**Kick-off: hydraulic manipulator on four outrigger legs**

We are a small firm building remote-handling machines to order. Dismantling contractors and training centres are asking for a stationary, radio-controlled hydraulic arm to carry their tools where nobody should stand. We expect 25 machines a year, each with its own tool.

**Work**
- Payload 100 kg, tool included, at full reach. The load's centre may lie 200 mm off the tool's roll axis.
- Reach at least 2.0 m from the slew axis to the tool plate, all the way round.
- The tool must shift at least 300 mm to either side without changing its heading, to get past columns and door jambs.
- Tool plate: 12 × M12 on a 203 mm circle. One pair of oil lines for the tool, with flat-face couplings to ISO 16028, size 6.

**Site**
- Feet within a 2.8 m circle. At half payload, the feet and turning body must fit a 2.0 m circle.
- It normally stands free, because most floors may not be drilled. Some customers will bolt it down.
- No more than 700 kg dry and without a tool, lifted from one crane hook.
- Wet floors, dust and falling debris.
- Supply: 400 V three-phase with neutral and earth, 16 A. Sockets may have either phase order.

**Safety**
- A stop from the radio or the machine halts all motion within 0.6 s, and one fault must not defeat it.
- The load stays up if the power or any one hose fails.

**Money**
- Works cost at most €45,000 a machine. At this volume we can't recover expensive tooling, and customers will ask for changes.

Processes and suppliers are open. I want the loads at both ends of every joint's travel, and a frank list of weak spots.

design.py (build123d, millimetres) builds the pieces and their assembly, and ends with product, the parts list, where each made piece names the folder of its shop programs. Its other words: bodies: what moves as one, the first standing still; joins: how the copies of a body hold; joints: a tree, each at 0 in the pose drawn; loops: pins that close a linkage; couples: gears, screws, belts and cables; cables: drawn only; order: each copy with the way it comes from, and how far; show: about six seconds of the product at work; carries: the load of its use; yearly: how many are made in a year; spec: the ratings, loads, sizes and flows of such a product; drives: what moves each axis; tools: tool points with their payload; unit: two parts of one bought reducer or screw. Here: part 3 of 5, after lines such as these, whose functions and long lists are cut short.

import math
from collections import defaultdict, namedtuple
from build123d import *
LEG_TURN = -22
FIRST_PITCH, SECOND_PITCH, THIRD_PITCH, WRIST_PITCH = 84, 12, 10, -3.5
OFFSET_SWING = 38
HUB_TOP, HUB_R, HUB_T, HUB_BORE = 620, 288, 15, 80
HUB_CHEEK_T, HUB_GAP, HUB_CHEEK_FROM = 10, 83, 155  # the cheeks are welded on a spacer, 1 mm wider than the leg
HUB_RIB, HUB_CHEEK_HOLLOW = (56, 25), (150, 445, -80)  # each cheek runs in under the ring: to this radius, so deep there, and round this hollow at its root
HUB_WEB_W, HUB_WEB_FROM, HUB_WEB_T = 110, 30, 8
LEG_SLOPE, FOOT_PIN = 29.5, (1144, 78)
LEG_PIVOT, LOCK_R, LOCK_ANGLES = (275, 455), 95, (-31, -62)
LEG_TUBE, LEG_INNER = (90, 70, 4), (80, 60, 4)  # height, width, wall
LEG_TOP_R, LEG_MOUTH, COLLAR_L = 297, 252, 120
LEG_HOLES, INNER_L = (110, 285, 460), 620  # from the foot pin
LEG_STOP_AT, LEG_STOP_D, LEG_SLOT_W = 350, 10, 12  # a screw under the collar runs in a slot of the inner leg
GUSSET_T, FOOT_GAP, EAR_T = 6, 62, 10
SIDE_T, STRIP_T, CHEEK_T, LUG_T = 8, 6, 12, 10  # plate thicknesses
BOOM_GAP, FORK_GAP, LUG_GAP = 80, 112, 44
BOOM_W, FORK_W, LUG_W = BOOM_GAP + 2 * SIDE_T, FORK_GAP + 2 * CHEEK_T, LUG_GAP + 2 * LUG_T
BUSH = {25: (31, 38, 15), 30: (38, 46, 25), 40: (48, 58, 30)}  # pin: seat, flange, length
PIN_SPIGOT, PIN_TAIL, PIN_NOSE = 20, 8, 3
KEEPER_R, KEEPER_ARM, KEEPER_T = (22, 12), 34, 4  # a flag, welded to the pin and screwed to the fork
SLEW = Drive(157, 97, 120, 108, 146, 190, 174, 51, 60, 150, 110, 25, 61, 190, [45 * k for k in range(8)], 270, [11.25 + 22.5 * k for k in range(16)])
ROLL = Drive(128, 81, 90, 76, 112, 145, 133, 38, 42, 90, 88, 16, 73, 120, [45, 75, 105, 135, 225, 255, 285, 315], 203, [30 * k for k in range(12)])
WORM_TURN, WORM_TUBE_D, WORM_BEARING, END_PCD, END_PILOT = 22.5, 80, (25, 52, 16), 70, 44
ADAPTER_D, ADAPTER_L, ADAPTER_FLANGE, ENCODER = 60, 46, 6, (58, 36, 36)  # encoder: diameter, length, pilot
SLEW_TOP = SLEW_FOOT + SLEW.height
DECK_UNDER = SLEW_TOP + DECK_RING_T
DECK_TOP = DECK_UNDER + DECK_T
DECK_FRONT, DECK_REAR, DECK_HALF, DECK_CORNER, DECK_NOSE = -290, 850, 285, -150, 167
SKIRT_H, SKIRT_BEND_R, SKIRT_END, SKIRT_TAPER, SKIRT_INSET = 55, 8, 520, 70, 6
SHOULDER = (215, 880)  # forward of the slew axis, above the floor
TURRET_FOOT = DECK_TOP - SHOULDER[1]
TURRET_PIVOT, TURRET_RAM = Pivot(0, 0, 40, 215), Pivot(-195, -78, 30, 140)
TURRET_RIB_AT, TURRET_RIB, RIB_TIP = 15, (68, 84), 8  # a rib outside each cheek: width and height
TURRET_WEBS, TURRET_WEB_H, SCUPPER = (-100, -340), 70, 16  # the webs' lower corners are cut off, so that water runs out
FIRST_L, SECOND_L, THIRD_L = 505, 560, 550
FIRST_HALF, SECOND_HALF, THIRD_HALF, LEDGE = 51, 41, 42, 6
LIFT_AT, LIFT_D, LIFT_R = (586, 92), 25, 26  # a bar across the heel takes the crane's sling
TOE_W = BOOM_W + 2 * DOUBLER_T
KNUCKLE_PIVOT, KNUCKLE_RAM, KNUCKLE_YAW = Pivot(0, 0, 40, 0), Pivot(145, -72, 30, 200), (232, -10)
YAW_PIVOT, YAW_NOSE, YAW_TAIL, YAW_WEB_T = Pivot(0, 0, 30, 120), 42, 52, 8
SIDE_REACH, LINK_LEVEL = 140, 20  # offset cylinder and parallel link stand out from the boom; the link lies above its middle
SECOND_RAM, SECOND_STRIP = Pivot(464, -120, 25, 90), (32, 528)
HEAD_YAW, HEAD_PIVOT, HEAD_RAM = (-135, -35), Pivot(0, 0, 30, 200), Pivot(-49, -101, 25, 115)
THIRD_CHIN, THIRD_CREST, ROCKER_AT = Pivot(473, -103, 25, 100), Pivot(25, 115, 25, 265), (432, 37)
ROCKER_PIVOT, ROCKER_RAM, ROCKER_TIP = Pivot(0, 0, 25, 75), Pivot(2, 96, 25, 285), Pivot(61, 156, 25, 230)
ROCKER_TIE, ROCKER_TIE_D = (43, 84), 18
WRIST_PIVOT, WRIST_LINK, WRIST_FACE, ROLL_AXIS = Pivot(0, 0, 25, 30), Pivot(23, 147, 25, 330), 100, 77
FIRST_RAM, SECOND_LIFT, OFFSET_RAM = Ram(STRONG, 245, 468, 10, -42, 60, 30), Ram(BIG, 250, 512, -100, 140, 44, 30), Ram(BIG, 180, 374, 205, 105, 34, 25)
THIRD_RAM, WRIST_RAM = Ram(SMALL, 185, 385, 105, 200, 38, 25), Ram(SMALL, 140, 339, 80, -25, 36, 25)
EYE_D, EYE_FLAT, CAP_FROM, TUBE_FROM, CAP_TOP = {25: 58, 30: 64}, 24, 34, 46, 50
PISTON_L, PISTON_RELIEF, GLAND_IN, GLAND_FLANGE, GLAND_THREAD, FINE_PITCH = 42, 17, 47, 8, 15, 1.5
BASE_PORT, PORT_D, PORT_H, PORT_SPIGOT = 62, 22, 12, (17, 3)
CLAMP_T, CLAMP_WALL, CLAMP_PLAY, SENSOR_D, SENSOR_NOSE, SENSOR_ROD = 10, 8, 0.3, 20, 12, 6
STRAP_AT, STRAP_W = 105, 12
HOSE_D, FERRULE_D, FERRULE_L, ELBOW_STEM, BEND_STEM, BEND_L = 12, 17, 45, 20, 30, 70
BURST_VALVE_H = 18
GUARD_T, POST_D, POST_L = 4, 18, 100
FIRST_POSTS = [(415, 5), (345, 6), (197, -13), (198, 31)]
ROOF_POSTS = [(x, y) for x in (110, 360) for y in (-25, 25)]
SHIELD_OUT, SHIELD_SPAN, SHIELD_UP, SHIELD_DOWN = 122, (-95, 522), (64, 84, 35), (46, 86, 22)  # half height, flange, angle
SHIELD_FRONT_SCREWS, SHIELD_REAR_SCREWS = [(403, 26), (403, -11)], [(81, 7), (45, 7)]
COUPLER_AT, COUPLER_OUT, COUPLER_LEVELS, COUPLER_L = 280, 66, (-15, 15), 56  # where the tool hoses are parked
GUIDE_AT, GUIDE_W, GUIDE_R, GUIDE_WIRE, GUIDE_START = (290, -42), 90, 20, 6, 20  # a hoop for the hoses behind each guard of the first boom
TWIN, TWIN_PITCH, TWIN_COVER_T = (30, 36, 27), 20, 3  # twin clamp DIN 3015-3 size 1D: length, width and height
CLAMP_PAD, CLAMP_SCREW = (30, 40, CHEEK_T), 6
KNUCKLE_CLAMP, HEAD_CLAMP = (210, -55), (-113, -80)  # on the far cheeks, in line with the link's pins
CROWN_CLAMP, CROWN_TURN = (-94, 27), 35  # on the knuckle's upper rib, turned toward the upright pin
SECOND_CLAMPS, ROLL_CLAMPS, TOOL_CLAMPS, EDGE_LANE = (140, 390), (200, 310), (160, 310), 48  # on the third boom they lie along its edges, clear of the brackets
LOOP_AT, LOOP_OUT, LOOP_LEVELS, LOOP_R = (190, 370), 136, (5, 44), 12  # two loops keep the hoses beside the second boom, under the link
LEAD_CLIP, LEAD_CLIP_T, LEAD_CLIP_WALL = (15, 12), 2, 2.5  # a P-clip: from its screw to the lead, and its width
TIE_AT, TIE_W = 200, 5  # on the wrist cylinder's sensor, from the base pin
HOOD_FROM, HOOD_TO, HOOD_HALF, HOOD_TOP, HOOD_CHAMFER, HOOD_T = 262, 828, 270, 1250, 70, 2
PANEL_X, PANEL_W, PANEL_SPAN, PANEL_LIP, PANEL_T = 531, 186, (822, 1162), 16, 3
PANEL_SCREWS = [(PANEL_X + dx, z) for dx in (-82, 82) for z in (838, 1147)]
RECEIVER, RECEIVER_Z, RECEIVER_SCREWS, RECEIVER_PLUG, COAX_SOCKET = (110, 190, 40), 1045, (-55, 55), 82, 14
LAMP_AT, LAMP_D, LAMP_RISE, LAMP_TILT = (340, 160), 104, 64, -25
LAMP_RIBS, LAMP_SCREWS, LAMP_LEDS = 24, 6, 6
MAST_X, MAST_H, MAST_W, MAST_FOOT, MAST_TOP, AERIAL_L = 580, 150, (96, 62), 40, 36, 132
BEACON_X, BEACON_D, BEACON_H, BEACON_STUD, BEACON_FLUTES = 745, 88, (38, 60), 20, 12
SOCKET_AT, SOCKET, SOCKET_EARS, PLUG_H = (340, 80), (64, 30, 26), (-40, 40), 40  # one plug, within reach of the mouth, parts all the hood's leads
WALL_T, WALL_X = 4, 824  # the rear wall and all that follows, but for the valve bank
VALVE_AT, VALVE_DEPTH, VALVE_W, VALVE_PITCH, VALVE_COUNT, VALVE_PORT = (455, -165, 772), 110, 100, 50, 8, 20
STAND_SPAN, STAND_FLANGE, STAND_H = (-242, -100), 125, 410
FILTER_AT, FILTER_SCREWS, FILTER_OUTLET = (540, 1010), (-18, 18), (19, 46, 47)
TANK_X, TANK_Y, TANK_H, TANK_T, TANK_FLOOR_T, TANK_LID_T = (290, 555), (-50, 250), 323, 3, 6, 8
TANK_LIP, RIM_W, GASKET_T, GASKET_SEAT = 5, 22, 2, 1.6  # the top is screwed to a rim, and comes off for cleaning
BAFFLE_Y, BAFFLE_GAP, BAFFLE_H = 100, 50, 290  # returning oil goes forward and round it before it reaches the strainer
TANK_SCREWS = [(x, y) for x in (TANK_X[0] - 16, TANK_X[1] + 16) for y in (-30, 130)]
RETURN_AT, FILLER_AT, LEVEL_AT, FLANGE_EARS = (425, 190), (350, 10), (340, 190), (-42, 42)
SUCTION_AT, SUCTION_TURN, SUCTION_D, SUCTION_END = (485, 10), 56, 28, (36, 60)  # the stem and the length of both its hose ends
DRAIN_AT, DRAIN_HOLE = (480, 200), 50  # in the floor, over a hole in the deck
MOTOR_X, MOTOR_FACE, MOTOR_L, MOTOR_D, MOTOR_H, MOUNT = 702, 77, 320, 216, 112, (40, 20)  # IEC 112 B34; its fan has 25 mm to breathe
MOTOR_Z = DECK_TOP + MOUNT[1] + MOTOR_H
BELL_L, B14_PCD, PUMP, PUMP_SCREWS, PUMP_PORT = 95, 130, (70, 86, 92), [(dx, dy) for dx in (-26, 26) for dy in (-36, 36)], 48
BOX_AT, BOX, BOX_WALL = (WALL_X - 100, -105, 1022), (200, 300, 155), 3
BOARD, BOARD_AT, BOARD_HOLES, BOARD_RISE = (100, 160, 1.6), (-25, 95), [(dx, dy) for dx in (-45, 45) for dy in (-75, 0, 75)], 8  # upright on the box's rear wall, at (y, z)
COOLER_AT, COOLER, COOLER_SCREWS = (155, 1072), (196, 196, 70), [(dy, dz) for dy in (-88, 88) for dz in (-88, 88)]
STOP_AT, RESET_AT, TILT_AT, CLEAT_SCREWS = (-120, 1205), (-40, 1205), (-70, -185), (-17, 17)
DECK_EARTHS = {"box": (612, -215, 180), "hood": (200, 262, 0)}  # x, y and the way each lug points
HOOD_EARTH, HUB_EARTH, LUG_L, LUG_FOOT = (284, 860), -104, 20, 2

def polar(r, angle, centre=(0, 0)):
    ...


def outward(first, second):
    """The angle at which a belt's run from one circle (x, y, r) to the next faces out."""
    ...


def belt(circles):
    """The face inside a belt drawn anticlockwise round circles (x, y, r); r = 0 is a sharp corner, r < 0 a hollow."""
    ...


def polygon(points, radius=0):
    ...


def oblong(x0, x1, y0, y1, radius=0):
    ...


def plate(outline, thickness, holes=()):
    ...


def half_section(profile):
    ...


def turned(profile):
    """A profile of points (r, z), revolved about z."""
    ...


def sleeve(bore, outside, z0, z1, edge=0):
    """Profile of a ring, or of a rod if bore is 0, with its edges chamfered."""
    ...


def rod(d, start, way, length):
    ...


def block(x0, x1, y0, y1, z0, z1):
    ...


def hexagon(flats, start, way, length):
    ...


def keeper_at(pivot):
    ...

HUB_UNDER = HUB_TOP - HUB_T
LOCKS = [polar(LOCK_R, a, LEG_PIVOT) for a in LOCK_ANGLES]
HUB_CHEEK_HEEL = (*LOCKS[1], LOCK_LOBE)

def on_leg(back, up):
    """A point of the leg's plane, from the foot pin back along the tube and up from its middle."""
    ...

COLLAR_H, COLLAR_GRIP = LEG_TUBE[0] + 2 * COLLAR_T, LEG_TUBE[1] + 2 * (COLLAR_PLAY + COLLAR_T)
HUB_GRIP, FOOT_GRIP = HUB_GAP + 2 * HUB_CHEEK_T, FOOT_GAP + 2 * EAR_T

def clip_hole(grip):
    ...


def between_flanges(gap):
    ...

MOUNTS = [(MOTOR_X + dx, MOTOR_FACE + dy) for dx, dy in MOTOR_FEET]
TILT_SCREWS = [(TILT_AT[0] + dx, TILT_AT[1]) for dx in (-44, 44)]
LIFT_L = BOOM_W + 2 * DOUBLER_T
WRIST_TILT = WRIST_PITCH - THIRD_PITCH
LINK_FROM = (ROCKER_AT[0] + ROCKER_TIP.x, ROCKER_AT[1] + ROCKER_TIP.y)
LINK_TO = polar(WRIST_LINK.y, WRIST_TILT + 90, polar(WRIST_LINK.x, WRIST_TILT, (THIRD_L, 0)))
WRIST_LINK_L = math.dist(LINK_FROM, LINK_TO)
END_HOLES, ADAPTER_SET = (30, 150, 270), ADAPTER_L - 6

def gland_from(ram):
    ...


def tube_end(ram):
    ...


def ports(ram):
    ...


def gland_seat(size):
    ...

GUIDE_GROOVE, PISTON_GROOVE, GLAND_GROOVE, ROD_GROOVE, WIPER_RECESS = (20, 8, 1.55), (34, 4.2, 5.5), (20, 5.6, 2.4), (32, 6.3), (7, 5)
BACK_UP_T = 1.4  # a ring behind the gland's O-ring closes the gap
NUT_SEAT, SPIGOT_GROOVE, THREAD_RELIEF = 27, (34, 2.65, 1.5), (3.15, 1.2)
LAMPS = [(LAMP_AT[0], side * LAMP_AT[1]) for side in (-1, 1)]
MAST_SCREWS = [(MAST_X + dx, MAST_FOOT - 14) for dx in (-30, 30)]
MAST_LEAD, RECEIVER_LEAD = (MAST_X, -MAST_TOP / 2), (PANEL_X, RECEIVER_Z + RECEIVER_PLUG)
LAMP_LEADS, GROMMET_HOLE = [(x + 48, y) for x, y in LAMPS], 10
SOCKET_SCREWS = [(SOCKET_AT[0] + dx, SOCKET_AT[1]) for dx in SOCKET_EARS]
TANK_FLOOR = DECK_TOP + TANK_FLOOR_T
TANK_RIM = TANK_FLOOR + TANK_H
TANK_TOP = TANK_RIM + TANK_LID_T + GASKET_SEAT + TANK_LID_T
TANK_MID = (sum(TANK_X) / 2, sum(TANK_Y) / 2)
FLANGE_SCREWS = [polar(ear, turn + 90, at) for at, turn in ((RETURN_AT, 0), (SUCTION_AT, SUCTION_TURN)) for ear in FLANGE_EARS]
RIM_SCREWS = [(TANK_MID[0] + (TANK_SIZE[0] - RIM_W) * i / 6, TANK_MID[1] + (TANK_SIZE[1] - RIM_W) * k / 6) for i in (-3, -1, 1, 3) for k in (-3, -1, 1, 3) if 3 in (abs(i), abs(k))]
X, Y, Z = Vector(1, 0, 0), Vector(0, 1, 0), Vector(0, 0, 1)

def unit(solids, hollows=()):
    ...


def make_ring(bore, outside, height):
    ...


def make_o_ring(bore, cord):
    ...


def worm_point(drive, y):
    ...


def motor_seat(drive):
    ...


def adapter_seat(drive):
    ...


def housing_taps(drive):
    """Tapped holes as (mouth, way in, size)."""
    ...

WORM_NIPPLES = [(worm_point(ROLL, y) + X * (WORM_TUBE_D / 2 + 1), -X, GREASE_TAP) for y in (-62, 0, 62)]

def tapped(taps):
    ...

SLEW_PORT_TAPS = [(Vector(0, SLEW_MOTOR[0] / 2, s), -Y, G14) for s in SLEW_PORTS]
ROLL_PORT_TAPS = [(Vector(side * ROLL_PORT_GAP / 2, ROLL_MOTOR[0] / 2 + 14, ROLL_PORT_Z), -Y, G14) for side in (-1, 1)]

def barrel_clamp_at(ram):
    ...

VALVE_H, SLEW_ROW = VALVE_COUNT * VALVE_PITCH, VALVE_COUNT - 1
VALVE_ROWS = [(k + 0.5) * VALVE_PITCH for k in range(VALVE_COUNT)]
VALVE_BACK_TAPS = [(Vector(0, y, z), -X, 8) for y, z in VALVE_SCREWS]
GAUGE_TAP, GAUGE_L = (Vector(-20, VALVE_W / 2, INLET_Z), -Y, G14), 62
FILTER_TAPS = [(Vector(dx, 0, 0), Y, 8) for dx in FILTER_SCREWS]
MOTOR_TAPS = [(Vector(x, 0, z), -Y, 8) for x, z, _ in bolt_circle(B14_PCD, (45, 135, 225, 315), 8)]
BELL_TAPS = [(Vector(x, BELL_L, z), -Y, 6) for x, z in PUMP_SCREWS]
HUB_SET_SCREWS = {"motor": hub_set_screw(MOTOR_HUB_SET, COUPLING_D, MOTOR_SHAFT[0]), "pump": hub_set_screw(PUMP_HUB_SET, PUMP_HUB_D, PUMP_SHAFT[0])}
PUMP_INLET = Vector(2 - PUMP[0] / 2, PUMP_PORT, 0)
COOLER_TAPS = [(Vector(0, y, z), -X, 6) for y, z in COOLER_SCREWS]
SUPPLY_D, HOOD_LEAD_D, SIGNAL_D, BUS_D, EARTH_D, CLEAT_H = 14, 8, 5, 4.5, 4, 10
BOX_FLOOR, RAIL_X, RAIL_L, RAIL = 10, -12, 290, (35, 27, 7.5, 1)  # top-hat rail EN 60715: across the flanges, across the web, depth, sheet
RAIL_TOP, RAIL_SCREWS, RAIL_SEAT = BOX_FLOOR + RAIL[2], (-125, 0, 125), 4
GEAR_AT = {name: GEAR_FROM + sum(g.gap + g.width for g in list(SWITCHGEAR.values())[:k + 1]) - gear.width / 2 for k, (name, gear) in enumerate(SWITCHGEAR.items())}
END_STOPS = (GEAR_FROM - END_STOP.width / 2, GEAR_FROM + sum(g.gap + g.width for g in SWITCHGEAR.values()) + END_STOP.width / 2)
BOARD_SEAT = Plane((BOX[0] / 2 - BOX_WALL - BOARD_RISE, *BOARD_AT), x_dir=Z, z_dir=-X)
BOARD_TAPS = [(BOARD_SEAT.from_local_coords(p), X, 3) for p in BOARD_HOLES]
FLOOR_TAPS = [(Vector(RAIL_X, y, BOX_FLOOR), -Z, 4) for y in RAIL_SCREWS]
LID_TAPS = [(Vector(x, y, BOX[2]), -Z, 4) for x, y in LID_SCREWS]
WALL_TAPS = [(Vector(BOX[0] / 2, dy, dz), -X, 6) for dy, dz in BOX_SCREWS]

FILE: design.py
def make_cleat():
    """For the supply cable, which runs along x."""
    return unit([block(-8, 8, -10, 10, 0, 2 * CLEAT_H), block(-8, 8, -24, 24, 0, 2)], [rod(SUPPLY_D, (-8, 0, CLEAT_H), X, 16), *[rod(6.6, (0, y, 0), Z, 2) for y in CLEAT_SCREWS]])


def make_hose_clamp():
    """Both halves; the hoses run along x."""
    length, width, height = TWIN
    ways = [rod(HOSE_D, (-length / 2, side * TWIN_PITCH / 2, height / 2), X, length) for side in (-1, 1)]
    return unit([block(-length / 2, length / 2, -width / 2, width / 2, 0, height)], [*ways, rod(6.6, (0, 0, 0), Z, height)])


def make_clamp_cover():
    length, width, _ = TWIN
    return plate(oblong(-length / 2, length / 2, 1 - width / 2, width / 2 - 1, 3), TWIN_COVER_T, [(0, 0, 6.6)])


LEAD_LEVEL = BUS_D / 2 + LEAD_CLIP_WALL


def make_lead_clip():
    """Its tab lies along x, and the lead runs along y."""
    reach, width = LEAD_CLIP
    start = (reach, -width / 2, LEAD_LEVEL)
    return unit([plate(belt([(0, 0, 7.5), (reach, -width / 2, 0), (reach, width / 2, 0)]), LEAD_CLIP_T, [(0, 0, 8.4)]), rod(2 * LEAD_LEVEL - 0.2, start, Y, width)], [rod(BUS_D, start, Y, width)])


TIED_AT = (SENSOR_D + BUS_D) / 2 + 0.5


def make_lead_tie():
    """Round a sensor and the lead that lies beside it, toward +x."""
    return plate(belt([(0, 0, SENSOR_D / 2 + 1.2), (TIED_AT, 0, BUS_D / 2 + 1.2)]), TIE_W, [(0, 0, SENSOR_D), (TIED_AT, 0, BUS_D)])


def make_stop_button():
    """The panel's outer face is z = 0."""
    return unit([rod(22, (0, 0, 0), -Z, 45), rod(30, (0, 0, 0), Z, 10), turned(sleeve(0, 40, 10, 22, 4))])


def make_reset_button():
    return unit([rod(22, (0, 0, 0), -Z, 45), turned(sleeve(0, 30, 0, 10, 1))])


def plug_nose(play=0):
    x, y, h = SOCKET
    return block(6 - x / 2 - play, x / 2 - 6 + play, 5 - y / 2 - play, y / 2 - 5 + play, -h, 10 - h + play)


def make_hood_socket():
    """It hangs under z = 0, and the plug goes in from below."""
    x, y, h = SOCKET
    return unit([block(-x / 2, x / 2, -y / 2, y / 2, -h, 0), block(SOCKET_EARS[0] - 7, SOCKET_EARS[1] + 7, -8, 8, -PANEL_T, 0)], [plug_nose(0.1), *[rod(5.5, (dx, 0, 0), -Z, PANEL_T) for dx in SOCKET_EARS]])


PLUG_GLAND = Vector(SOCKET[0] / 2 + 14, 0, -SOCKET[2] - PLUG_H / 2)


def make_hood_plug():
    x, y, h = SOCKET
    return unit([block(-x / 2, x / 2, -y / 2, y / 2, -h - PLUG_H, -h), plug_nose(), hexagon(HOOD_LEAD_D + 10, PLUG_GLAND, -X, 14)])


def make_stop_nut():
    return make_ring(22, 30, 6)


LAMP_TURN = Pos(0, 0, LAMP_RISE) * Rot(0, LAMP_TILT - 90, 0)


def make_lamp():
    """Work lamp on its stirrup, with an M8 stud below z = 0; it shines toward -x."""
    R = LAMP_D / 2
    rib = Plane.XZ.offset(-1) * plate(polygon([(R - 30, -24), (R - 10, -24), (R + 1, -4), (R + 1, 12), (R - 30, 12)]), 2)
    with BuildPart() as shell:
        revolve(half_section([(0, -24), (R - 22, -24), (R - 4, -10), (R - 2, 4), (R - 2, 12), (R, 12), (R, 22), (R - 8, 22), (R - 8, 20), (R - 6, 20), (R - 6, 16), (0, 16)]), Axis.Z)
        with PolarLocations(0, LAMP_RIBS, 180 / LAMP_RIBS):
            add(rib)
        with PolarLocations(R - 1.5, LAMP_SCREWS, 30):  # the bezel's screws, each in its boss
            add([rod(8, (0, 0, 10), Z, 11), rod(5, (0, 0, 21), Z, 2.5)])
    return unit([LAMP_TURN * shell.part, block(-12, 34, -18, 18, 0, 4), block(24, 34, -18, 18, 0, 46), rod(8, (0, 0, 0), -Z, 14)])


def make_lamp_lens():
    with BuildPart() as lens:
        revolve(half_section([(0, 16), (LAMP_D / 2 - 6, 16), (LAMP_D / 2 - 6, 20), (LAMP_D / 2 - 8, 20), (LAMP_D / 2 - 10, 22), (0, 22)]), Axis.Z)
        with PolarLocations(LAMP_D / 4, LAMP_LEDS):
            add(turned([(0, 22), (11, 22), (7, 24), (0, 24.5)]))
    return LAMP_TURN * lens.part


def make_beacon():
    return unit([turned([(0, 0), (BEACON_D / 2 + 8, 0), (BEACON_D / 2 + 8, BEACON_H[0] - 6), (BEACON_D / 2, BEACON_H[0]), (0, BEACON_H[0])]), rod(12, (0, 0, 0), -Z, BEACON_STUD)])


def make_beacon_dome():
    R, (foot, height) = BEACON_D / 2, BEACON_H
    profile = [(R - 3, foot), (R, foot), (R - 2, foot + height - 5), (R - 7, foot + height), (0, foot + height), (0, foot + height - 3), (R - 8, foot + height - 3), (R - 5, foot + height - 6)]
    with BuildPart() as dome:
        revolve(half_section(profile), Axis.Z)
        with PolarLocations(R - 2, BEACON_FLUTES):
            add(rod(4, (0, 0, foot + 1), (-2, 0, height - 5), height - 8))
    return dome.part


def make_grommet(hole, sheet):
    """The sheet's underside is z = 0."""
    bore, neck, top = hole / 2 - 2, hole / 2, sheet + 2
    return turned([(bore, -3), (neck - 0.5, -3), (neck + 0.6, 0), (neck, 0), (neck, sheet), (neck + 2, sheet), (neck + 2, top - 1), (neck, top), (bore, top)])


def make_aerial():
    return unit([rod(10, (0, 0, 0), -Z, 10), hexagon(14, (0, 0, 0), Z, 6), rod(6, (0, 0, 0), Z, AERIAL_L)])


RECEIVER_TAPS = [(Vector(dx, 0, 0), Z, 5) for dx in RECEIVER_SCREWS]


def make_receiver():
    """x along its height; the plug passes through the hood, and the aerial's socket is on top."""
    w, h, depth = RECEIVER
    return unit([plate(oblong(-h / 2, h / 2, -w / 2, w / 2, 10), depth), rod(18, (-RECEIVER_PLUG, 0, 0), -Z, 16), hexagon(10, (-h / 2, 0, depth / 2), -X, COAX_SOCKET)], tapped(RECEIVER_TAPS))


def make_inclinometer():
    return unit([plate(oblong(-52, 52, -20, 20, 4), 4), block(-34, 34, -24, 24, 0, 36), block(-30, 20, -14, 14, 36, 46), rod(10, (8, 0, 46), Z, 12), rod(14, (-34, 12, 18), -X, 24), rod(14, (34, 12, 18), X, 24)], [rod(6.6, (dx, 0, 0), Z, 4) for dx in (-44, 44)])


ROD_SQUEEZE, SLIPPER, ENERGISER = 0.6, (2.8, 3.9), 3.5  # the slipper's depth and width, and the cord of the O-ring under it

def make_rod_seal(size):
    return make_ring(size.rod - 2 * ROD_SQUEEZE, size.rod + 2 * size.seal, ROD_GROOVE[1] - 1.6)


def make_wiper(size):
    r, R, high = size.rod / 2, size.rod / 2 + WIPER_RECESS[1], WIPER_RECESS[0]
    return turned([(r + 0.5, 0), (R, 0), (R, high), (r + 2, high), (r + 0.8, high + 2), (r - 0.2, high + 2), (r + 0.5, high - 1)])


def make_guide_ring(size):
    return unit([make_ring(size.bore - 2 * GUIDE_GROOVE[2], size.bore - 0.06, GUIDE_GROOVE[1] - 0.2)], [block(0, size.bore, -1, 1, 0, GUIDE_GROOVE[1])])


def make_piston_seal(size):
    """A hard slipper on the O-ring that presses it out, as thick as the two are before fitting."""
    root, (depth, width) = size.bore - 2 * PISTON_GROOVE[2], SLIPPER
    inside = root + 2 * ENERGISER - 0.2
    return unit([make_o_ring(root, ENERGISER), turned(sleeve(inside, inside + 2 * depth, -width / 2, width / 2))])


def make_back_up_ring(size):
    seat = gland_seat(size)
    return unit([make_ring(seat - 2 * GLAND_GROOVE[2], seat, BACK_UP_T)], [block(0, seat, -0.1, 0.1, 0, BACK_UP_T)])


# ================================================================ where the links stand
def facing(point, z, x=None):
    return Location(Plane(point, x_dir=x, z_dir=z))


def spot(frame, *point):
    return (frame * Pos(*point)).position


def heading(frame, way):
    return (spot(frame, *way) - frame.position).normalized()


def yaw_frame(frame, at):
    """x forward, y to the far side, z down the upright pin."""
    return frame * Pos(*at) * Rot(90, 0, 0)


ARM = facing((0, 0, 0), Y, -X)  # x forward, y up, z to the far side
TURRET = ARM * Pos(*SHOULDER)
FIRST = TURRET * Rot(0, 0, FIRST_PITCH)
KNUCKLE = FIRST * Pos(FIRST_L, 0) * Rot(0, 0, SECOND_PITCH - FIRST_PITCH)
REAR_YAW = yaw_frame(KNUCKLE, KNUCKLE_YAW)
SECOND = REAR_YAW * Rot(0, 0, OFFSET_SWING)
FRONT_YAW = SECOND * Pos(SECOND_L, 0) * Rot(0, 0, -OFFSET_SWING)
PARALLEL = REAR_YAW * Pos(0, SIDE_REACH, -LINK_LEVEL) * Rot(0, 0, OFFSET_SWING)
HEAD = FRONT_YAW * Rot(-90, 0, 0) * Pos(-HEAD_YAW[0], -HEAD_YAW[1])
THIRD = HEAD * Rot(0, 0, THIRD_PITCH - SECOND_PITCH)
ROCKER = THIRD * Pos(*ROCKER_AT)
WRIST_BAR = THIRD * Pos(*LINK_FROM) * Rot(0, 0, math.degrees(math.atan2(LINK_TO[1] - LINK_FROM[1], LINK_TO[0] - LINK_FROM[0])))
WRIST = THIRD * Pos(THIRD_L, 0) * Rot(0, 0, WRIST_TILT)
WRIST_MOUNT = WRIST * facing((WRIST_FACE, ROLL_AXIS, 0), X, -Z)
ROLL_DRIVE = WRIST_MOUNT * Pos(0, 0, CHEEK_T)
SLEW_DRIVE = facing((0, 0, SLEW_TOP), -Z, Vector(polar(1, WORM_TURN)))


def crown(side):
    return REAR_YAW * facing((CROWN_CLAMP[0], side * CROWN_CLAMP[1], -LINK_LEVEL - LUG_W / 2), -Z, Vector(polar(1, -side * CROWN_TURN)))


def keeper_clip(frame, pivot, width, turn):
    """Under the screw of a keeper on the near side."""
    return frame * facing((*keeper_at(pivot), -width / 2 - KEEPER_T), -Z, Vector(polar(1, turn)))


# Where hose clamps sit: the link, the place (x along the hoses, z out of the face), and how many pads and clamps lie on each other.
Seat = namedtuple("Seat", "body place pads clamps")
KNUCKLE_SEAT, HEAD_SEAT = Seat("knuckle", KNUCKLE * Pos(*KNUCKLE_CLAMP, FORK_W / 2), 1, 2), Seat("head", HEAD * Pos(*HEAD_CLAMP, FORK_W / 2 + CHEEK_T), 0, 2)
WRIST_CROWN, ROLL_CROWN = Seat("knuckle", crown(1), 1, 1), Seat("knuckle", crown(-1), 2, 1)
SECOND_SEATS = [Seat("second boom", SECOND * facing((x, 0, -BOOM_W / 2), -Z, X), 1, 2) for x in SECOND_CLAMPS]
ROLL_SEATS = [Seat("third boom", THIRD * facing((x, -EDGE_LANE, -BOOM_W / 2), -Z, X), 1, 1) for x in ROLL_CLAMPS]
TOOL_SEATS = [Seat("third boom", THIRD * Pos(x, EDGE_LANE, BOOM_W / 2), 1, 1) for x in TOOL_CLAMPS]
SEATS = [KNUCKLE_SEAT, WRIST_CROWN, ROLL_CROWN, *SECOND_SEATS, HEAD_SEAT, *ROLL_SEATS, *TOOL_SEATS]
CLIPS = {"knuckle": keeper_clip(KNUCKLE, KNUCKLE_RAM, FORK_W, 180), "head": keeper_clip(HEAD, HEAD_RAM, FORK_W, 205), "third boom": keeper_clip(THIRD, THIRD_CREST, BOOM_W, 0),
         "rocker": keeper_clip(ROCKER, ROCKER_TIP, FORK_W, 160), "wrist": keeper_clip(WRIST, WRIST_LINK, FORK_W, 0)}
SECOND_CLIPS = [SECOND * facing((x, y, BOOM_W / 2), Z, -Y) for x, y in ROOF_POSTS if y < 0]

# ================================================================ copies, bodies, joins and the order of assembly
PLACES, BODIES, JOINS = defaultdict(list), defaultdict(list), []


class Bench:
    """A sub-assembly. Places and ways are given in its frame, and each call adds a step to its order."""

    def __init__(self, name, body, frame=Location(), steps=None):
        self.name, self.body, self.frame, self.steps = name, body, frame, [] if steps is None else steps

    def seen(self, frame, body=None):
        return Bench(self.name, body or self.body, frame, self.steps)

    def copy(self, piece, place, body=None):
        PLACES[piece].append(self.frame * place)
        name = f"{piece}-{len(PLACES[piece])}"
        BODIES[body or self.body].append(name)
        return name

    def step(self, copies, way=None, travel=0):
        self.steps.append({"put": copies, "from": heading(self.frame, way), "travel": travel} if way else {"put": copies})

    def fit(self, piece, place=Location(), way=None, travel=30, body=None, **joins):
        name = self.copy(piece, place, body)
        self.step([name], way, travel)
        JOINS.extend([name, other, how] for how, others in joins.items() for other in others)
        return name

    def screw(self, piece, places, travel=40):
        """Copies that come in side by side, along their own z."""
        names = [self.copy(piece, place) for place in places]
        self.step(names, heading(places[0], Z), travel)
        return names

    def take(self, other, way=None, travel=100):
        self.steps.append({"group": other.name, "steps": other.steps})
        self.step(["@" + other.name], way, travel)

    def bushes(self, place, d, gap, seat):
        for turn in (0, 180):
            end = place * Rot(turn, 0, 90) * Pos(0, 0, between_flanges(gap) / 2)
            self.fit(f"Bush {d}", end, heading(end, Z), BUSH[d][2] + 5, press=[seat])

    def pads(self, seats, base):
        for seat in seats:
            under = base
            for k in range(seat.pads):
                under = self.seen(seat.place).fit("Clamp pad", Pos(0, 0, k * CLAMP_PAD[2]), Z, weld=[under])

    def clip(self, place, screw):
        self.seen(place).fit("Lead clip", Location(), Z, 15)
        self.seen(place).screw(screw, [Pos(0, 0, LEAD_CLIP_T)], 20)

    def pin(self, pivot, width, side=-1, clip=False):
        """Pin, keeper, screw and nipple of a fork that lies about z = 0; the pin goes in from that side. The screw may hold the link's clip too."""
        piece = {FORK_W: "Pin" if pivot.d > 25 else "Long pin", TOE_W: "Toe pin", BOOM_W: "Middle pin", LUG_W: "Short pin"}[width] + f" {pivot.d}"
        flagged = Bench(f"pin {len(PLACES['Keeper']) + 1}", self.body, self.frame * facing((pivot.x, pivot.y, side * width / 2), -side * Z, Vector(polar(1, pivot.keeper))))
        flagged.fit("Keeper", Pos(0, 0, -KEEPER_T), -Z, 12, weld=[flagged.fit(piece)])
        self.take(flagged, side * Z, width + 10)
        if clip:
            self.clip(CLIPS[self.body], "Clip screw")
        else:
            self.screw("Toe screw" if width == TOE_W else "Keeper screw", [facing((*keeper_at(pivot), side * (width / 2 + KEEPER_T)), side * Z)], 20)
        self.screw("Grease nipple", [facing((pivot.x, pivot.y, -side * (width / 2 + PIN_NOSE)), -side * Z)], 12)


def mouths(taps, proud=0):
    """Places for what is screwed into tapped holes, through so much of another piece."""
    return [facing(mouth - way * proud, -way) for mouth, way, _ in taps]


def hub():
    bench = Bench("hub", "stand")
    top = bench.fit("Hub plate", Pos(0, 0, HUB_UNDER) * Rot(0, 0, LEG_TURN))
    bench.fit("Hub ring", Pos(0, 0, HUB_TOP) * Rot(0, 0, LEG_TURN), Z, weld=[top])
    (x0, y0), (x1, y1, r) = (HUB_CHEEK_FROM, HUB_UNDER), HUB_CHEEK_HEEL
    edge, heel = outward((x0, y0, 0), HUB_CHEEK_HEEL) + 90, outward(HUB_CHEEK_HOLLOW, HUB_CHEEK_HEEL)
    for frame in LEGS:
        leg = bench.seen(frame)
        cheeks = [leg.fit("Hub cheek", Pos(*LEG_PIVOT, z), -Y, weld=[top]) for z in (-HUB_GRIP / 2, HUB_GAP / 2)]
        leg.fit("Hub web", Pos(x0, y0) * Rot(0, 0, edge) * Pos(HUB_WEB_FROM, LEDGE) * Rot(-90, 0, 0), X, 200, weld=cheeks)
        leg.fit("Swing stop", facing(polar(r, heel, (x1, y1)), polar(1, heel), polar(1, heel + 90)), polar(1, heel), weld=cheeks)
    return bench


LEGS = [Rot(0, 0, LEG_TURN + 90 * k) * Rot(90, 0, 0) for k in range(4)]


def clevis_pin(bench, piece, at, grip, side, hang, fork):
    """A pin that lies loose in its fork, its head on that side of z = 0, with its washer and clip."""
    place = facing((*at, side * grip / 2), -side * Z, Vector(polar(1, hang - 90 * side)))
    pin_copy = bench.fit(piece, place, side * Z, grip + 25, rests=[fork])  # it is also shut in between its head and its clip
    bench.fit("Pin washer", place * Pos(0, 0, grip), -side * Z, 20)
    bench.fit("Clip", place * Pos(0, 0, clip_hole(grip)), heading(place, Y), 55, clamp=[pin_copy])


def add_leg(machine, k):
    """Pinned as it works. To swing a leg down to its second hole or run its inner tube in, the machine hangs by its lifting bar and the lock pin is drawn.
    The payload is for this stance; in a narrower one the load chart allows half of it."""
    frame = LEGS[k]
    tube_frame = frame * Pos(*FOOT_PIN) * Rot(0, 0, -LEG_SLOPE)
    leg, plane = Bench(f"leg {k + 1}", "stand", tube_frame), machine.seen(frame)
    tube = leg.fit("Leg tube")
    collar = leg.fit("Leg collar", facing((-LEG_MOUTH, LEG_TUBE[0] / 2, 0), Y, Z), Y, COLLAR_H, weld=[tube])
    leg.fit("Collar channel", facing((-LEG_MOUTH, -LEG_TUBE[0] / 2, 0), -Y, -Z), -Y, COLLAR_H, weld=[tube, collar])
    for side, z in ((-1, -LEG_TUBE[1] / 2 - GUSSET_T), (1, LEG_TUBE[1] / 2)):
        leg.seen(frame).fit("Leg gusset", Pos(*LEG_PIVOT, z), side * Z, weld=[tube])
    plane.take(leg, X, 200)
    clevis_pin(plane, "Leg pivot pin", LEG_PIVOT, HUB_GRIP, -1, 90, f"Hub cheek-{2 * k + 1}")
    clevis_pin(plane, "Hub lock pin", LOCKS[0], HUB_GRIP, -1, 90, f"Hub cheek-{2 * k + 1}")
    machine.seen(tube_frame).fit("Inner leg", Location(), X, INNER_L - LEG_MOUTH + 10)
    machine.seen(tube_frame).screw("Leg stop screw", [facing((-LEG_STOP_AT, -COLLAR_H / 2, 0), -Y)], 20)
    clevis_pin(plane, "Leg lock pin", on_leg(LEG_HOLES[1], 0), COLLAR_GRIP, 1, 60, collar)
    foot = Bench(f"foot {k + 1}", "stand", frame)
    sole = foot.fit("Sole", Pos(FOOT_PIN[0], 0) * Rot(-90, 0, 0))
    ears = [foot.fit("Foot ear", Pos(*FOOT_PIN, z), Y, weld=[sole]) for z in (-FOOT_GRIP / 2, FOOT_GAP / 2)]
    plane.take(foot, X, 160)
    clevis_pin(plane, "Foot pin", FOOT_PIN, FOOT_GRIP, 1, 100, ears[1])


def motor_frame(drive):
    return Location(motor_seat(drive))


def adapter_frame(drive):
    return Location(adapter_seat(drive))


def worm_drive(name, drive, frame, body, ring_body):
    bench, worm, title = Bench(f"{name} drive", body, frame), f"{name} worm", name.capitalize()
    bearings = [facing(worm_point(drive, side * drive.bearing_at), side * Y) for side in (-1, 1)]
    parts = [bench.copy(f"{title} housing", Location()), bench.copy(f"{title} ring", Rot(0, 0, WORM_TURN - LEG_TURN if drive is SLEW else 0), ring_body),
             bench.copy(f"{title} worm", Pos(worm_point(drive, 0)), worm)]
    bench.step(parts + [bench.copy(f"{title} worm bearing", place) for place in bearings])
    bench.step([bench.copy(f"{title} motor", motor_frame(drive)), bench.copy(f"{title} motor shaft", motor_frame(drive), worm)], Y, 50)
    taps = housing_taps(drive)[len(drive.back_holes):]
    bench.screw("Slew motor screw" if drive is SLEW else "End screw", mouths(taps[:-len(END_HOLES)], 14 if drive is SLEW else 6), 30)
    bellows = bench.fit("Bellows coupling", adapter_frame(drive), -Y, 20, worm, clamp=parts[-1:])
    bench.fit("Encoder adapter", adapter_frame(drive), -Y, 70)
    bench.screw("End screw", mouths(taps[-len(END_HOLES):], ADAPTER_FLANGE), 20)
    end = adapter_frame(drive) * Pos(0, 0, ADAPTER_L)
    encoder = [bench.copy("Encoder", end), bench.copy("Encoder hub", end, worm)]
    bench.step(encoder, -Y, 30)
    JOINS.append([bellows, encoder[1], "clamp"])
    bench.screw("Adapter set screw", [adapter_frame(drive) * facing((ENCODER[2] / 2 - 0.03 + 12, 0, ADAPTER_SET), X)], 20)
    return bench


def cheek_with_pad(name, body, frame, piece, pivot, side):
    bench = Bench(f"{name} cheek {'near' if side < 0 else 'far'}", body, frame)
    cheek = bench.fit(piece, Pos(0, 0, -FORK_W / 2 if side < 0 else FORK_GAP / 2))
    bench.fit("Pad" if pivot.d == 25 else f"Pad {pivot.d}", Pos(pivot.x, pivot.y, -FORK_GAP / 2 if side < 0 else BOOM_GAP / 2), -side * Z, weld=[cheek])
    return bench, cheek


def turret_fork():
    """Welded and bored by itself; it goes on to the deck with a mandrel through each pair of holes."""
    bench = Bench("turret fork", "turret", TURRET)
    (near_part, near), (far_part, far) = (cheek_with_pad("turret", "turret", TURRET, "Turret cheek", TURRET_RAM, side) for side in (-1, 1))
    bench.take(near_part)
    webs = [bench.fit("Turret web", Pos(x, TURRET_FOOT) * Rot(0, 90, 0), Z, weld=[near]) for x in TURRET_WEBS]
    bench.take(far_part, Z, 40)
    JOINS.extend([far, web, "weld"] for web in webs)
    return bench, {-1: near, 1: far}, webs


def deck():
    """The ring is faced once skirts, fork and ribs are on; the rear wall, rails and stand, far from it, follow."""
    bench = Bench("deck", "turret")
    top = bench.fit("Deck", Pos(0, 0, DECK_UNDER))
    bench.fit("Deck ring", Pos(0, 0, DECK_UNDER) * Rot(180, 0, 0), -Z, weld=[top])
    outside = DECK_HALF - SKIRT_INSET
    bench.fit("Left skirt", ARM * Pos(0, DECK_UNDER, -outside), -Z, weld=[top])
    bench.fit("Right skirt", ARM * Pos(0, DECK_UNDER, outside - STRIP_T), -Z, weld=[top])
    fork, cheeks, webs = turret_fork()
    bench.take(fork, Z, 30)
    JOINS.extend([other, top, "weld"] for other in (*cheeks.values(), *webs))
    for side, cheek in cheeks.items():
        bench.seen(TURRET).fit("Turret rib", facing((TURRET_RIB_AT + side * SIDE_T / 2, TURRET_FOOT, side * FORK_W / 2), -side * X, side * Z), side * Z, weld=[top, cheek])
    wall = bench.fit("Rear wall", facing((WALL_X, 0, DECK_TOP), X, Y), Z, weld=[top])
    for y in (HOOD_T + SIDE_T - HOOD_HALF, HOOD_HALF - HOOD_T):
        bench.fit("Hood rail", Pos(0, y, DECK_TOP) * Rot(90, 0, 0), Z, weld=[top, wall])
    bench.fit("Valve stand", facing((*VALVE_AT[:2], DECK_TOP), X, Y), Z, weld=[top])
    return bench


def box_boom(name, frame, side_piece, strips, bosses):
    """Two plates, the strips (piece, y) between them, and the bosses (x, y, pin) through both. All its bores are finished in one clamping, before posts, hoops and brackets are welded on."""
    bench = Bench(name, name, frame)
    near = bench.fit(side_piece, Pos(0, 0, -BOOM_W / 2))
    between = [bench.fit(piece, Pos(0, y - STRIP_T / 2) * Rot(-90, 0, 0), Z, weld=[near]) for piece, y in strips]
    far = bench.fit(side_piece, Pos(0, 0, BOOM_GAP / 2), Z, weld=between)
    seats = [bench.fit(f"Boss {d}", Pos(x, y), Z, FORK_GAP, weld=[near, far]) for x, y, d in bosses]

    def press_bushes():
        for (x, y, d), seat in zip(bosses, seats):
            bench.bushes(Pos(x, y), d, FORK_GAP, seat)

    return bench, {-1: near, 1: far}, between, press_bushes


def strip_at(half):
    return half - LEDGE - STRIP_T / 2


def post_place(at, side, out=0):
    return facing((*at, side * (BOOM_W / 2 + out)), side * Z)


def first_boom():
    strips = [("First boom strip", side * strip_at(FIRST_HALF)) for side in (-1, 1)]
    bench, sides, _, press_bushes = box_boom("first boom", FIRST, "First boom side", strips, [(0, 0, 40), (FIRST_L, 0, 40)])
    bench.fit("Lifting bar", Pos(*LIFT_AT), Z, LIFT_L, weld=sides.values())
    for side, z in ((-1, -TOE_W / 2), (1, BOOM_W / 2)):
        bench.fit("Toe doubler", Pos(0, 0, z), side * Z, weld=[sides[side]])
        for at in FIRST_POSTS:
            bench.fit("Guard post", post_place(at, side), side * Z, weld=[sides[side]])
        bench.fit("Hose guide", facing((*GUIDE_AT, side * (BOOM_W + GUIDE_WIRE) / 2), side * X, Y), side * Z, weld=[sides[side]])
    press_bushes()
    return bench


LUG_LEVELS = (-LUG_W / 2, LUG_GAP / 2)


def second_boom():
    strips = [("Second boom strip", side * strip_at(SECOND_HALF)) for side in (-1, 1)]
    bench, sides, between, press_bushes = box_boom("second boom", SECOND, "Second boom plate", strips, [(0, 0, 30), (SECOND_L, 0, 30)])
    doubler = bench.fit("Lug doubler", Pos(SECOND_RAM.x, -SECOND_HALF) * Rot(90, 0, 0), -Y, weld=sides.values())
    for z in LUG_LEVELS:
        bench.fit("Second boom lug", Pos(SECOND_RAM.x, SECOND_RAM.y, z), -Y, weld=[doubler])
    bench.pads(SECOND_SEATS, sides[-1])
    for x in LOOP_AT:
        bench.fit("Hose loop", facing((x, 0, 0), X, Y), Y, weld=[between[1], sides[1]])
    press_bushes()
    bench.screw("Roof spacer", [post_place(at, -1) for at in ROOF_POSTS], 12)
    for place in SECOND_CLIPS:
        bench.clip(place, "Keeper screw")
    return bench


def coupler_place(level):
    return facing((COUPLER_AT, level, BOOM_W / 2 + COUPLER_OUT), X)


def third_boom():
    strips = [("Third boom bottom", -strip_at(THIRD_HALF)), ("Third boom top", strip_at(THIRD_HALF))]
    bench, sides, _, press_bushes = box_boom("third boom", THIRD, "Third boom side", strips, [(0, 0, 30), (THIRD_L, 0, 25), (*ROCKER_AT, 25)])
    for piece, screws, way in (("Front guard bracket", SHIELD_FRONT_SCREWS, -X), ("Rear guard bracket", SHIELD_REAR_SCREWS, X)):
        bench.fit(piece, facing((screws[0][0], 0, GUARD_T - SHIELD_OUT), Z, way), -Z, weld=[sides[-1]])
    bench.fit("Coupler bracket", facing((COUPLER_AT, 0, BOOM_W / 2), -X, Z), Z, weld=[sides[1]])
    bench.pads(ROLL_SEATS, sides[-1])
    bench.pads(TOOL_SEATS, sides[1])
    press_bushes()
    bench.screw("Tool coupler", [coupler_place(y) for y in COUPLER_LEVELS], 12)
    return bench


def wrist_link():
    bench, _, _, press_bushes = box_boom("wrist link", WRIST_BAR, "Wrist link side", [("Wrist link web", 0)], [(0, 0, 25), (WRIST_LINK_L, 0, 25)])
    press_bushes()
    return bench


def yaw_fork(name, frame, piece, ram_pivot, yaw):
    """Knuckle or head: two cheeks for a level pin, and between them two plates and a web for the upright one, and two ribs in line with the link's lugs."""
    bench = Bench(name, name, frame)
    (near_part, near), (far_part, far) = (cheek_with_pad(name, name, frame, piece, ram_pivot, side) for side in (-1, 1))
    bench.take(near_part)
    middle = [bench.fit("Yaw plate", frame.inverse() * yaw * Pos(0, 0, z), Z, weld=[near]) for z in (-FORK_W / 2, FORK_GAP / 2)]
    middle.append(bench.fit("Yaw web", frame.inverse() * yaw * Pos(-YAW_TAIL, 0) * Rot(0, 90, 0), Z, FORK_W, weld=[near, *middle]))
    bench.take(far_part, Z, 40)
    JOINS.extend([far, other, "weld"] for other in middle)
    ribs = [bench.seen(yaw).fit(f"{name.capitalize()} rib", Pos(0, 0, z - LINK_LEVEL), -X, 200, weld=[near, far, middle[-1]]) for z in LUG_LEVELS]
    return bench, near, far, ribs[0]


def knuckle():
    bench, near, far, rib = yaw_fork("knuckle", KNUCKLE, "Knuckle cheek", KNUCKLE_RAM, REAR_YAW)
    for z in LUG_LEVELS:
        bench.seen(REAR_YAW).fit("Knuckle lug", Pos(0, -SIDE_REACH, z), -Y, weld=[near])
        bench.seen(REAR_YAW).fit("Knuckle lug", Pos(0, SIDE_REACH, -LINK_LEVEL) * Rot(180, 0, 0) * Pos(0, 0, z), Y, weld=[far])
    bench.pads([KNUCKLE_SEAT], far)
    bench.pads([WRIST_CROWN, ROLL_CROWN], rib)
    return bench


def head():
    bench, _, far, _ = yaw_fork("head", HEAD, "Head cheek", HEAD_RAM, FRONT_YAW * Rot(0, 0, 180))
    doubler = bench.fit("Head doubler", Pos(0, 0, FORK_W / 2), Z, weld=[far])
    for z in LUG_LEVELS:
        bench.seen(FRONT_YAW).fit("Head lug", Pos(0, SIDE_REACH, z - LINK_LEVEL) * Rot(0, 0, 180), Y, weld=[doubler])
    return bench


def parallel_link():
    bench = Bench("parallel link", "parallel link", PARALLEL)
    tube = bench.fit("Link tube", Rot(0, 90, 0))
    ends = [Location(), Pos(SECOND_L, 0) * Rot(0, 0, 180)]
    eyes = [bench.fit("Narrow eye", place, heading(place, -X), weld=[tube]) for place in ends]
    for place, seat in zip(ends, eyes):
        bench.bushes(place, 25, LUG_GAP, seat)
    return bench


def rocker():
    bench = Bench("rocker", "rocker", ROCKER)
    (near_part, near), (far_part, far) = (cheek_with_pad("rocker", "rocker", ROCKER, "Rocker plate", ROCKER_RAM, side) for side in (-1, 1))
    bench.take(near_part)
    tie = bench.fit("Rocker tie", Pos(*ROCKER_TIE), Z, weld=[near])
    bench.take(far_part, Z, 40)
    JOINS.append([far, tie, "weld"])
    return bench


def wrist():
    bench = Bench("wrist", "wrist", WRIST)
    back = bench.fit("Wrist plate", WRIST.inverse() * WRIST_MOUNT)
    for z in (-FORK_W / 2, FORK_GAP / 2):
        bench.fit("Wrist cheek", Pos(0, 0, z), -X, weld=[back])
    bench.take(worm_drive("roll", ROLL, ROLL_DRIVE, "wrist", "flange"), X)
    drive = bench.seen(ROLL_DRIVE)
    drive.screw("Roll drive screw", mouths(housing_taps(ROLL)[:len(ROLL.back_holes)], CHEEK_T), 35)
    drive.screw("Grease nipple", mouths(WORM_NIPPLES), 12)
    for mouth, way, _ in ROLL_PORT_TAPS:
        drive.screw("Elbow", [motor_frame(ROLL) * facing(mouth, -way, -Z)], 15)
    return bench


RAMS = {}  # name: (sizes, frame at the base pin, length in the pose)


def ram_frame(name, ram, base, tip, pin_axis):
    """z from the base pin to the rod's pin, y along the pins."""
    RAMS[name] = ram, facing(base, tip - base, pin_axis.cross(tip - base)), (tip - base).length
    return RAMS[name]


def port_place(ram, z):
    """On a port's face: z outward, x toward the cylinder's base."""
    return Rot(0, 0, ram.port_turn) * facing((ram.size.tube / 2 + PORT_H, 0, z), X, -Z)


def tie_place(ram):
    return Rot(0, 0, ram.sensor_turn) * Pos(ram.size.sensor, 0, TIE_AT) * Rot(0, 0, -30)


OFFSET_ELBOWS = (-35, -20)  # turned down from the barrel's line


def cylinder(name, ram, base, tip, pin_axis, gap=BOOM_GAP):
    _, frame, length = ram_frame(name, ram, base, tip, pin_axis)
    size, title, eye_piece = ram.size, name.capitalize(), {(30, BOOM_GAP): "Strong eye", (25, BOOM_GAP): "Wide eye", (25, LUG_GAP): "Narrow eye"}[ram.pin, gap]
    outer, inner, bore = f"{name} barrel", f"{name} rod", size.bore
    piston_at, gland_at = CAP_TOP + length - ram.closed, gland_from(ram)

    # The ports are welded on first. Then the tube is counterbored, threaded and honed, and only then closed by the cap, whose seam lies behind the piston's guide ring.
    bench = Bench(f"{name} cylinder", outer, frame)
    tube = bench.fit(f"{title} barrel", Rot(0, 0, ram.port_turn))
    for z in ports(ram):
        bench.fit("Port", port_place(ram, z) * Pos(0, 0, -PORT_H), heading(port_place(ram, z), Z), weld=[tube])
    cap = bench.fit(f"Cap {bore}", Location(), -Z, weld=[tube])
    base_eye = bench.fit(eye_piece, facing((0, 0, 0), Y, Z), -Z, weld=[cap])
    bench.bushes(facing((0, 0, 0), Y, Z), ram.pin, gap, base_eye)
    clamp = Rot(0, 0, ram.sensor_turn) * Pos(0, 0, barrel_clamp_at(ram))
    bench.fit(f"Barrel clamp {bore}", clamp, Z)
    bench.screw("Clamp set screw", [clamp * facing((-size.tube / 2 - 8, 0, CLAMP_T / 2), -X)], 15)

    # Clamp, gland and piston go on from the rod's threaded end.
    works = Bench(f"{name} rod", inner, frame)
    bar = works.fit(f"{title} rod", Pos(0, 0, piston_at))
    rod_eye = works.fit(eye_piece, facing((0, 0, length), Y, -Z), Z, weld=[bar])
    works.bushes(facing((0, 0, length), Y, -Z), ram.pin, gap, rod_eye)
    rod_clamp = Rot(0, 0, ram.sensor_turn) * Pos(0, 0, length - ram.clamp - CLAMP_T)
    works.fit(f"Rod clamp {size.rod}", rod_clamp, -Z, ram.closed)
    works.screw("Clamp set screw", [rod_clamp * facing((-size.rod / 2 - 8, 0, CLAMP_T / 2), -X)], 15)
    guide = Bench(f"{name} gland", outer, frame * Pos(0, 0, gland_at))
    gland_copy = guide.fit(f"Gland {bore}")
    guide.fit(f"Back-up ring {bore}", Pos(0, 0, sum(GLAND_GROOVE[:2]) - BACK_UP_T), -Z)
    guide.fit(f"Gland O-ring {bore}", Pos(0, 0, GLAND_GROOVE[0] + (GLAND_GROOVE[1] - BACK_UP_T) / 2), -Z)
    guide.fit(f"Rod seal {size.rod}", Pos(0, 0, ROD_GROOVE[0] + 0.8), Z)
    guide.fit(f"Wiper {size.rod}", Pos(0, 0, GLAND_IN + GLAND_FLANGE - WIPER_RECESS[0]), Z, press=[gland_copy])
    works.take(guide, -Z, gland_at - piston_at + 60)
    works.fit(f"Piston O-ring {size.thread}", Pos(0, 0, piston_at + SPIGOT_GROOVE[0] + SPIGOT_GROOVE[1] / 2), -Z, 40)
    head_end = Bench(f"{name} piston", inner, frame * Pos(0, 0, piston_at))
    head_end.fit(f"Piston {bore}")
    head_end.fit(f"Guide ring {bore}", Pos(0, 0, GUIDE_GROOVE[0] + 0.1), -Z)
    head_end.fit(f"Piston seal {bore}", Pos(0, 0, PISTON_GROOVE[0] + PISTON_GROOVE[1] / 2), Z)
    works.take(head_end, -Z, PISTON_L + 5)
    works.screw(f"Piston nut M{size.thread}", [Pos(0, 0, piston_at + NUT_SEAT) * Rot(180, 0, 0)], NUT_SEAT + 5)
    bench.take(works, Z, tube_end(ram) - piston_at + 10)

    sensor, reach = Rot(0, 0, ram.sensor_turn) * Pos(size.sensor, 0), length - ram.clamp
    parts = [bench.copy(piece, sensor * Pos(0, 0, barrel_clamp_at(ram))) for piece in (f"{title} sensor", *["Offset sensor head"] * (ram is OFFSET_RAM))]
    bench.step([*parts, bench.copy(f"{title} sensor rod", sensor * Pos(0, 0, reach), inner)], -Z, reach - barrel_clamp_at(ram) + 10)
    strap = bench.copy(f"Sensor strap {bore}", Rot(0, 0, ram.sensor_turn) * Pos(0, 0, STRAP_AT))
    bench.steps.append({"put": [strap], "in_place": "tied"})
    JOINS.append([strap, tube, "clamp"])
    if ram is WRIST_RAM:
        tie = bench.copy("Lead tie", tie_place(ram))
        bench.steps.append({"put": [tie], "in_place": "tied"})
        JOINS.append([tie, f"{title} sensor-1", "tie"])
    base_port, rod_port = (port_place(ram, z) for z in ports(ram))
    if gap == BOOM_GAP:
        bench.screw("Holding valve", [rod_port], 15)
        bench.screw("Pipe elbow", [base_port * Rot(0, 0, 180)], 15)
    else:
        for valve, port, turn in zip(("Burst valve", "Rod burst valve"), (base_port, rod_port), OFFSET_ELBOWS):
            bench.screw(valve, [port], 15)
            bench.screw("Elbow", [port * Pos(0, 0, BURST_VALVE_H) * Rot(0, 0, turn)], 15)
    return bench


DRAIN, STRAINER = facing((*DRAIN_AT, DECK_TOP), -Z), Pos(*SUCTION_AT, TANK_TOP) * Rot(0, 0, SUCTION_TURN)
PUMP_ELBOW = facing(Vector(MOTOR_X, MOTOR_FACE + BELL_L, MOTOR_Z) + PUMP_INLET, -X, Z)


def tank():
    bench = Bench("tank", "turret")
    floor = bench.fit("Tank floor", Pos(0, 0, DECK_TOP))
    bench.fit("Tank port", DRAIN, -Z, weld=[floor])
    rear = bench.fit("Tank rear wall", facing((TANK_X[1], TANK_MID[1], TANK_FLOOR), -X, -Y), Z, weld=[floor])
    bench.fit("Tank baffle", facing((0, BAFFLE_Y, TANK_FLOOR), -Y, X), Z, weld=[floor, rear])
    front = bench.fit("Tank front wall", facing((TANK_X[0], TANK_MID[1], TANK_FLOOR), X, Y), -X, weld=[floor, rear])
    bench.fit("Tank rim", Pos(0, 0, TANK_RIM), Z, weld=[front, rear])
    bench.screw("Drain plug", [DRAIN * Pos(0, 0, PORT_H)], 20)
    bench.fit("Tank gasket", Pos(0, 0, TANK_RIM + TANK_LID_T + (GASKET_SEAT - GASKET_T) / 2), Z)
    bench.fit("Tank top", Pos(0, 0, TANK_TOP - TANK_LID_T), Z)
    bench.screw("Cover screw", [Pos(*p, TANK_TOP) for p in RIM_SCREWS], 20)
    bench.fit("Suction strainer", STRAINER, Z, 310)
    bench.fit("Return filter", Pos(*RETURN_AT, TANK_TOP), Z, 250)
    bench.screw("Flange screw", [Pos(*p, TANK_TOP + 8) for p in FLANGE_SCREWS], 20)
    bench.screw("Filler breather", [Pos(*FILLER_AT, TANK_TOP)], 20)
    bench.screw("Level switch", [Pos(*LEVEL_AT, TANK_TOP)], 160)
    return bench


def pump_unit():
    """The motor turns the pump through a keyed jaw coupling."""
    bench = Bench("pump unit", "turret", Pos(MOTOR_X, MOTOR_FACE, MOTOR_Z))
    bench.fit("Electric motor")
    bench.fit("Coupling", Location(), Y, 40)
    bench.screw("Hub set screw", [Location(HUB_SET_SCREWS["motor"][1])], 20)
    bench.fit("Spider", Location(), Y, 20)
    bell = Bench("pump in its bell", "turret", bench.frame)
    bell.fit("Bell housing")
    bell.fit("Pump", Pos(0, BELL_L, 0), Y, 40)
    bell.screw("Pump screw", mouths(BELL_TAPS, 14), 30)
    bell.fit("Pump hub", Location(), -Y, BELL_L)
    bell.screw("Hub set screw", [Location(HUB_SET_SCREWS["pump"][1])], 55)
    bench.take(bell, Y, 65)
    bench.screw("Bell screw", mouths(MOTOR_TAPS, 12), 30)
    bench.seen(PUMP_ELBOW).screw("Suction elbow", [Location()], 20)
    return bench

def control_box():
    bench = Bench("control box", "turret", Pos(*BOX_AT))
    bench.fit("Control box")
    for copies in ([bench.copy("Controller board", Location(BOARD_SEAT))], [bench.copy("Board screw", place) for place in mouths(BOARD_TAPS, BOARD[2])]):
        bench.steps.append({"put": copies, "path": [[-20, 0, 0], [0, 0, BOX[2]]]})
    rail = bench.fit("DIN rail", Pos(RAIL_X, 0, RAIL_TOP), Z, 160)
    bench.screw("Box screw", mouths(FLOOR_TAPS, RAIL[3]), 150)
    for piece, y in (*GEAR_AT.items(), *[("End stop", y) for y in END_STOPS]):
        bench.fit(piece, Pos(RAIL_X, y, RAIL_TOP), Z, 160, snap=[rail])
    bench.fit("Box lid", Pos(0, 0, BOX[2]), Z)
    bench.screw("Box screw", mouths(LID_TAPS, BOX_WALL), 15)
    return bench


HOOD_LUG = facing((HOOD_EARTH[0], HOOD_HALF - HOOD_T, HOOD_EARTH[1]), -Y, -X)
HOOD_SOCKET = Pos(*SOCKET_AT, HOOD_TOP - HOOD_T)
SLIP_PLACE = Pos(0, 0, HUB_UNDER) * Rot(0, 0, LEG_TURN)
HUB_LUG = Rot(0, 0, LEG_TURN) * facing((HUB_EARTH, 0, HUB_UNDER), -Z, X)
DECK_LUGS = {name: Pos(x, y, DECK_TOP) * Rot(0, 0, turn) for name, (x, y, turn) in DECK_EARTHS.items()}


def earth(bench, place):
    bench.screw("Earth lug", [place], 10)
    bench.screw("Earth screw", [place * Pos(0, 0, LUG_FOOT)], 15)


def bolt_through(bench, places, grip):
    """Button heads outside the hood, lock nuts inside."""
    bench.screw("Panel screw", places, 15)
    bench.screw("Panel nut", [place * Pos(0, 0, -grip) * Rot(180, 0, 0) for place in places], 10)


def hood_unit():
    bench, under = Bench("hood", "turret"), HOOD_TOP - HOOD_T
    bench.fit("Hood", Pos(0, 0, under) * Rot(0, 0, -90))
    bench.screw("Grommet", [Pos(*at, under) for at in LAMP_LEADS], 10)
    for side, piece in ((-1, "Side panel"), (1, "Receiver panel")):
        bench.fit(piece, facing((PANEL_X, side * HOOD_HALF, RECEIVER_Z), side * Y, -Z), side * Y)
        bolt_through(bench, [facing((x, side * (HOOD_HALF + PANEL_T), z), side * Y) for x, z in PANEL_SCREWS], HOOD_T + PANEL_T)
    bench.screw("Earth lug", [HOOD_LUG], 10)
    bolt_through(bench, [HOOD_LUG * Pos(0, 0, -HOOD_T) * Rot(180, 0, 0)], HOOD_T + LUG_FOOT)
    receiver = facing((PANEL_X, HOOD_HALF + PANEL_T, RECEIVER_Z), Y, -Z)
    bench.fit("Receiver", receiver, Y)
    bench.seen(receiver).screw("Panel screw", mouths(RECEIVER_TAPS, HOOD_T + PANEL_T), 16)
    for at in LAMPS:
        bench.step([bench.copy(piece, Pos(*at, HOOD_TOP)) for piece in ("Lamp", "Lamp lens")], Z, 30)
        bench.screw("Lamp nut", [facing((*at, under), -Z)], 20)
    bench.step([bench.copy(piece, Pos(BEACON_X, 0, HOOD_TOP)) for piece in ("Beacon", "Beacon dome")], Z, 30)
    bench.screw("Beacon nut", [facing((BEACON_X, 0, under), -Z)], 20)
    bench.fit("Mast", facing((MAST_X, 0, HOOD_TOP + MAST_H / 2), -Y, Z), Z)
    bolt_through(bench, [Pos(*p, HOOD_TOP + PANEL_T) for p in MAST_SCREWS], HOOD_T + PANEL_T)
    bench.fit("Hood socket", HOOD_SOCKET, -Z)
    bolt_through(bench, [Pos(*p, HOOD_TOP) for p in SOCKET_SCREWS], HOOD_T + PANEL_T)
    bench.screw("Aerial", [Pos(*MAST_LEAD, HOOD_TOP + MAST_H)], 20)
    bench.screw("Aerial nut", [facing((*MAST_LEAD, HOOD_TOP + MAST_H - PANEL_T), -Z, X)], 12)
    return bench


def valve_fitting(row, side):
    """The rows that serve the arm bend toward its middle; the top row serves the slew motor and bends outward."""
    turn = {-1: 215, 1: 130}[side] if row == SLEW_ROW else {-1: 22, 1: 0}[side]
    return Pos(*VALVE_AT) * facing((-VALVE_DEPTH, side * VALVE_PORT, VALVE_ROWS[row]), -X, Vector(0, *polar(1, turn)))


def add_power(turret):
    turret.fit("Valve bank", Pos(*VALVE_AT), -X, 40)
    turret.seen(Pos(*VALVE_AT)).screw("Flange screw", mouths(VALVE_BACK_TAPS, STRIP_T), 20)
    strainer = Pos(FILTER_AT[0], STAND_SPAN[0] + STRIP_T, FILTER_AT[1])
    turret.fit("Pressure filter", strainer, Z, 350)
    turret.seen(strainer).screw("Flange screw", mouths(FILTER_TAPS, STRIP_T), 20)
    turret.take(tank(), Z, 500)
    turret.screw("Tank screw", [Pos(*p, TANK_FLOOR) for p in TANK_SCREWS], 20)
    turret.seen(Pos(*VALVE_AT)).screw("Pressure sensor", mouths([GAUGE_TAP]), 15)
    for at in MOUNTS:
        turret.fit("Rubber mount", Pos(*at, DECK_TOP), Z)
    turret.screw("Mount screw", [facing((*p, DECK_UNDER), -Z) for p in MOUNTS], 25)
    turret.take(pump_unit(), Z, 500)
    turret.screw("Mount nut", [Pos(*p, DECK_TOP + MOUNT[1] + 12) for p in MOUNTS], 18)
    turret.screw("Bent fitting", [valve_fitting(row, side) for row in range(SLEW_ROW) for side in (-1, 1)], 15)
    turret.screw("Elbow", [valve_fitting(SLEW_ROW, side) for side in (-1, 1)], 15)
    turret.screw("Straight fitting", [SLEW_DRIVE * motor_frame(SLEW) * place for place in mouths(SLEW_PORT_TAPS)], 60)
    turret.fit("Cooler", Pos(WALL_X, *COOLER_AT), Z, 300)
    turret.seen(Pos(WALL_X, *COOLER_AT)).screw("Wall screw", mouths(COOLER_TAPS, WALL_T), 20)
    turret.take(control_box(), Z, 250)
    turret.seen(Pos(*BOX_AT)).screw("Wall screw", mouths(WALL_TAPS, WALL_T), 20)
    for piece, at in (("Stop button", STOP_AT), ("Reset button", RESET_AT)):
        turret.fit(piece, facing((WALL_X + WALL_T, *at), X), X, 50)
        turret.screw("Stop button nut", [facing((WALL_X, *at), -X)], 45)
    turret.fit("Inclinometer", Pos(*TILT_AT, DECK_TOP), Z)
    turret.screw("Wall screw", [Pos(*p, DECK_TOP + 4) for p in TILT_SCREWS], 45)
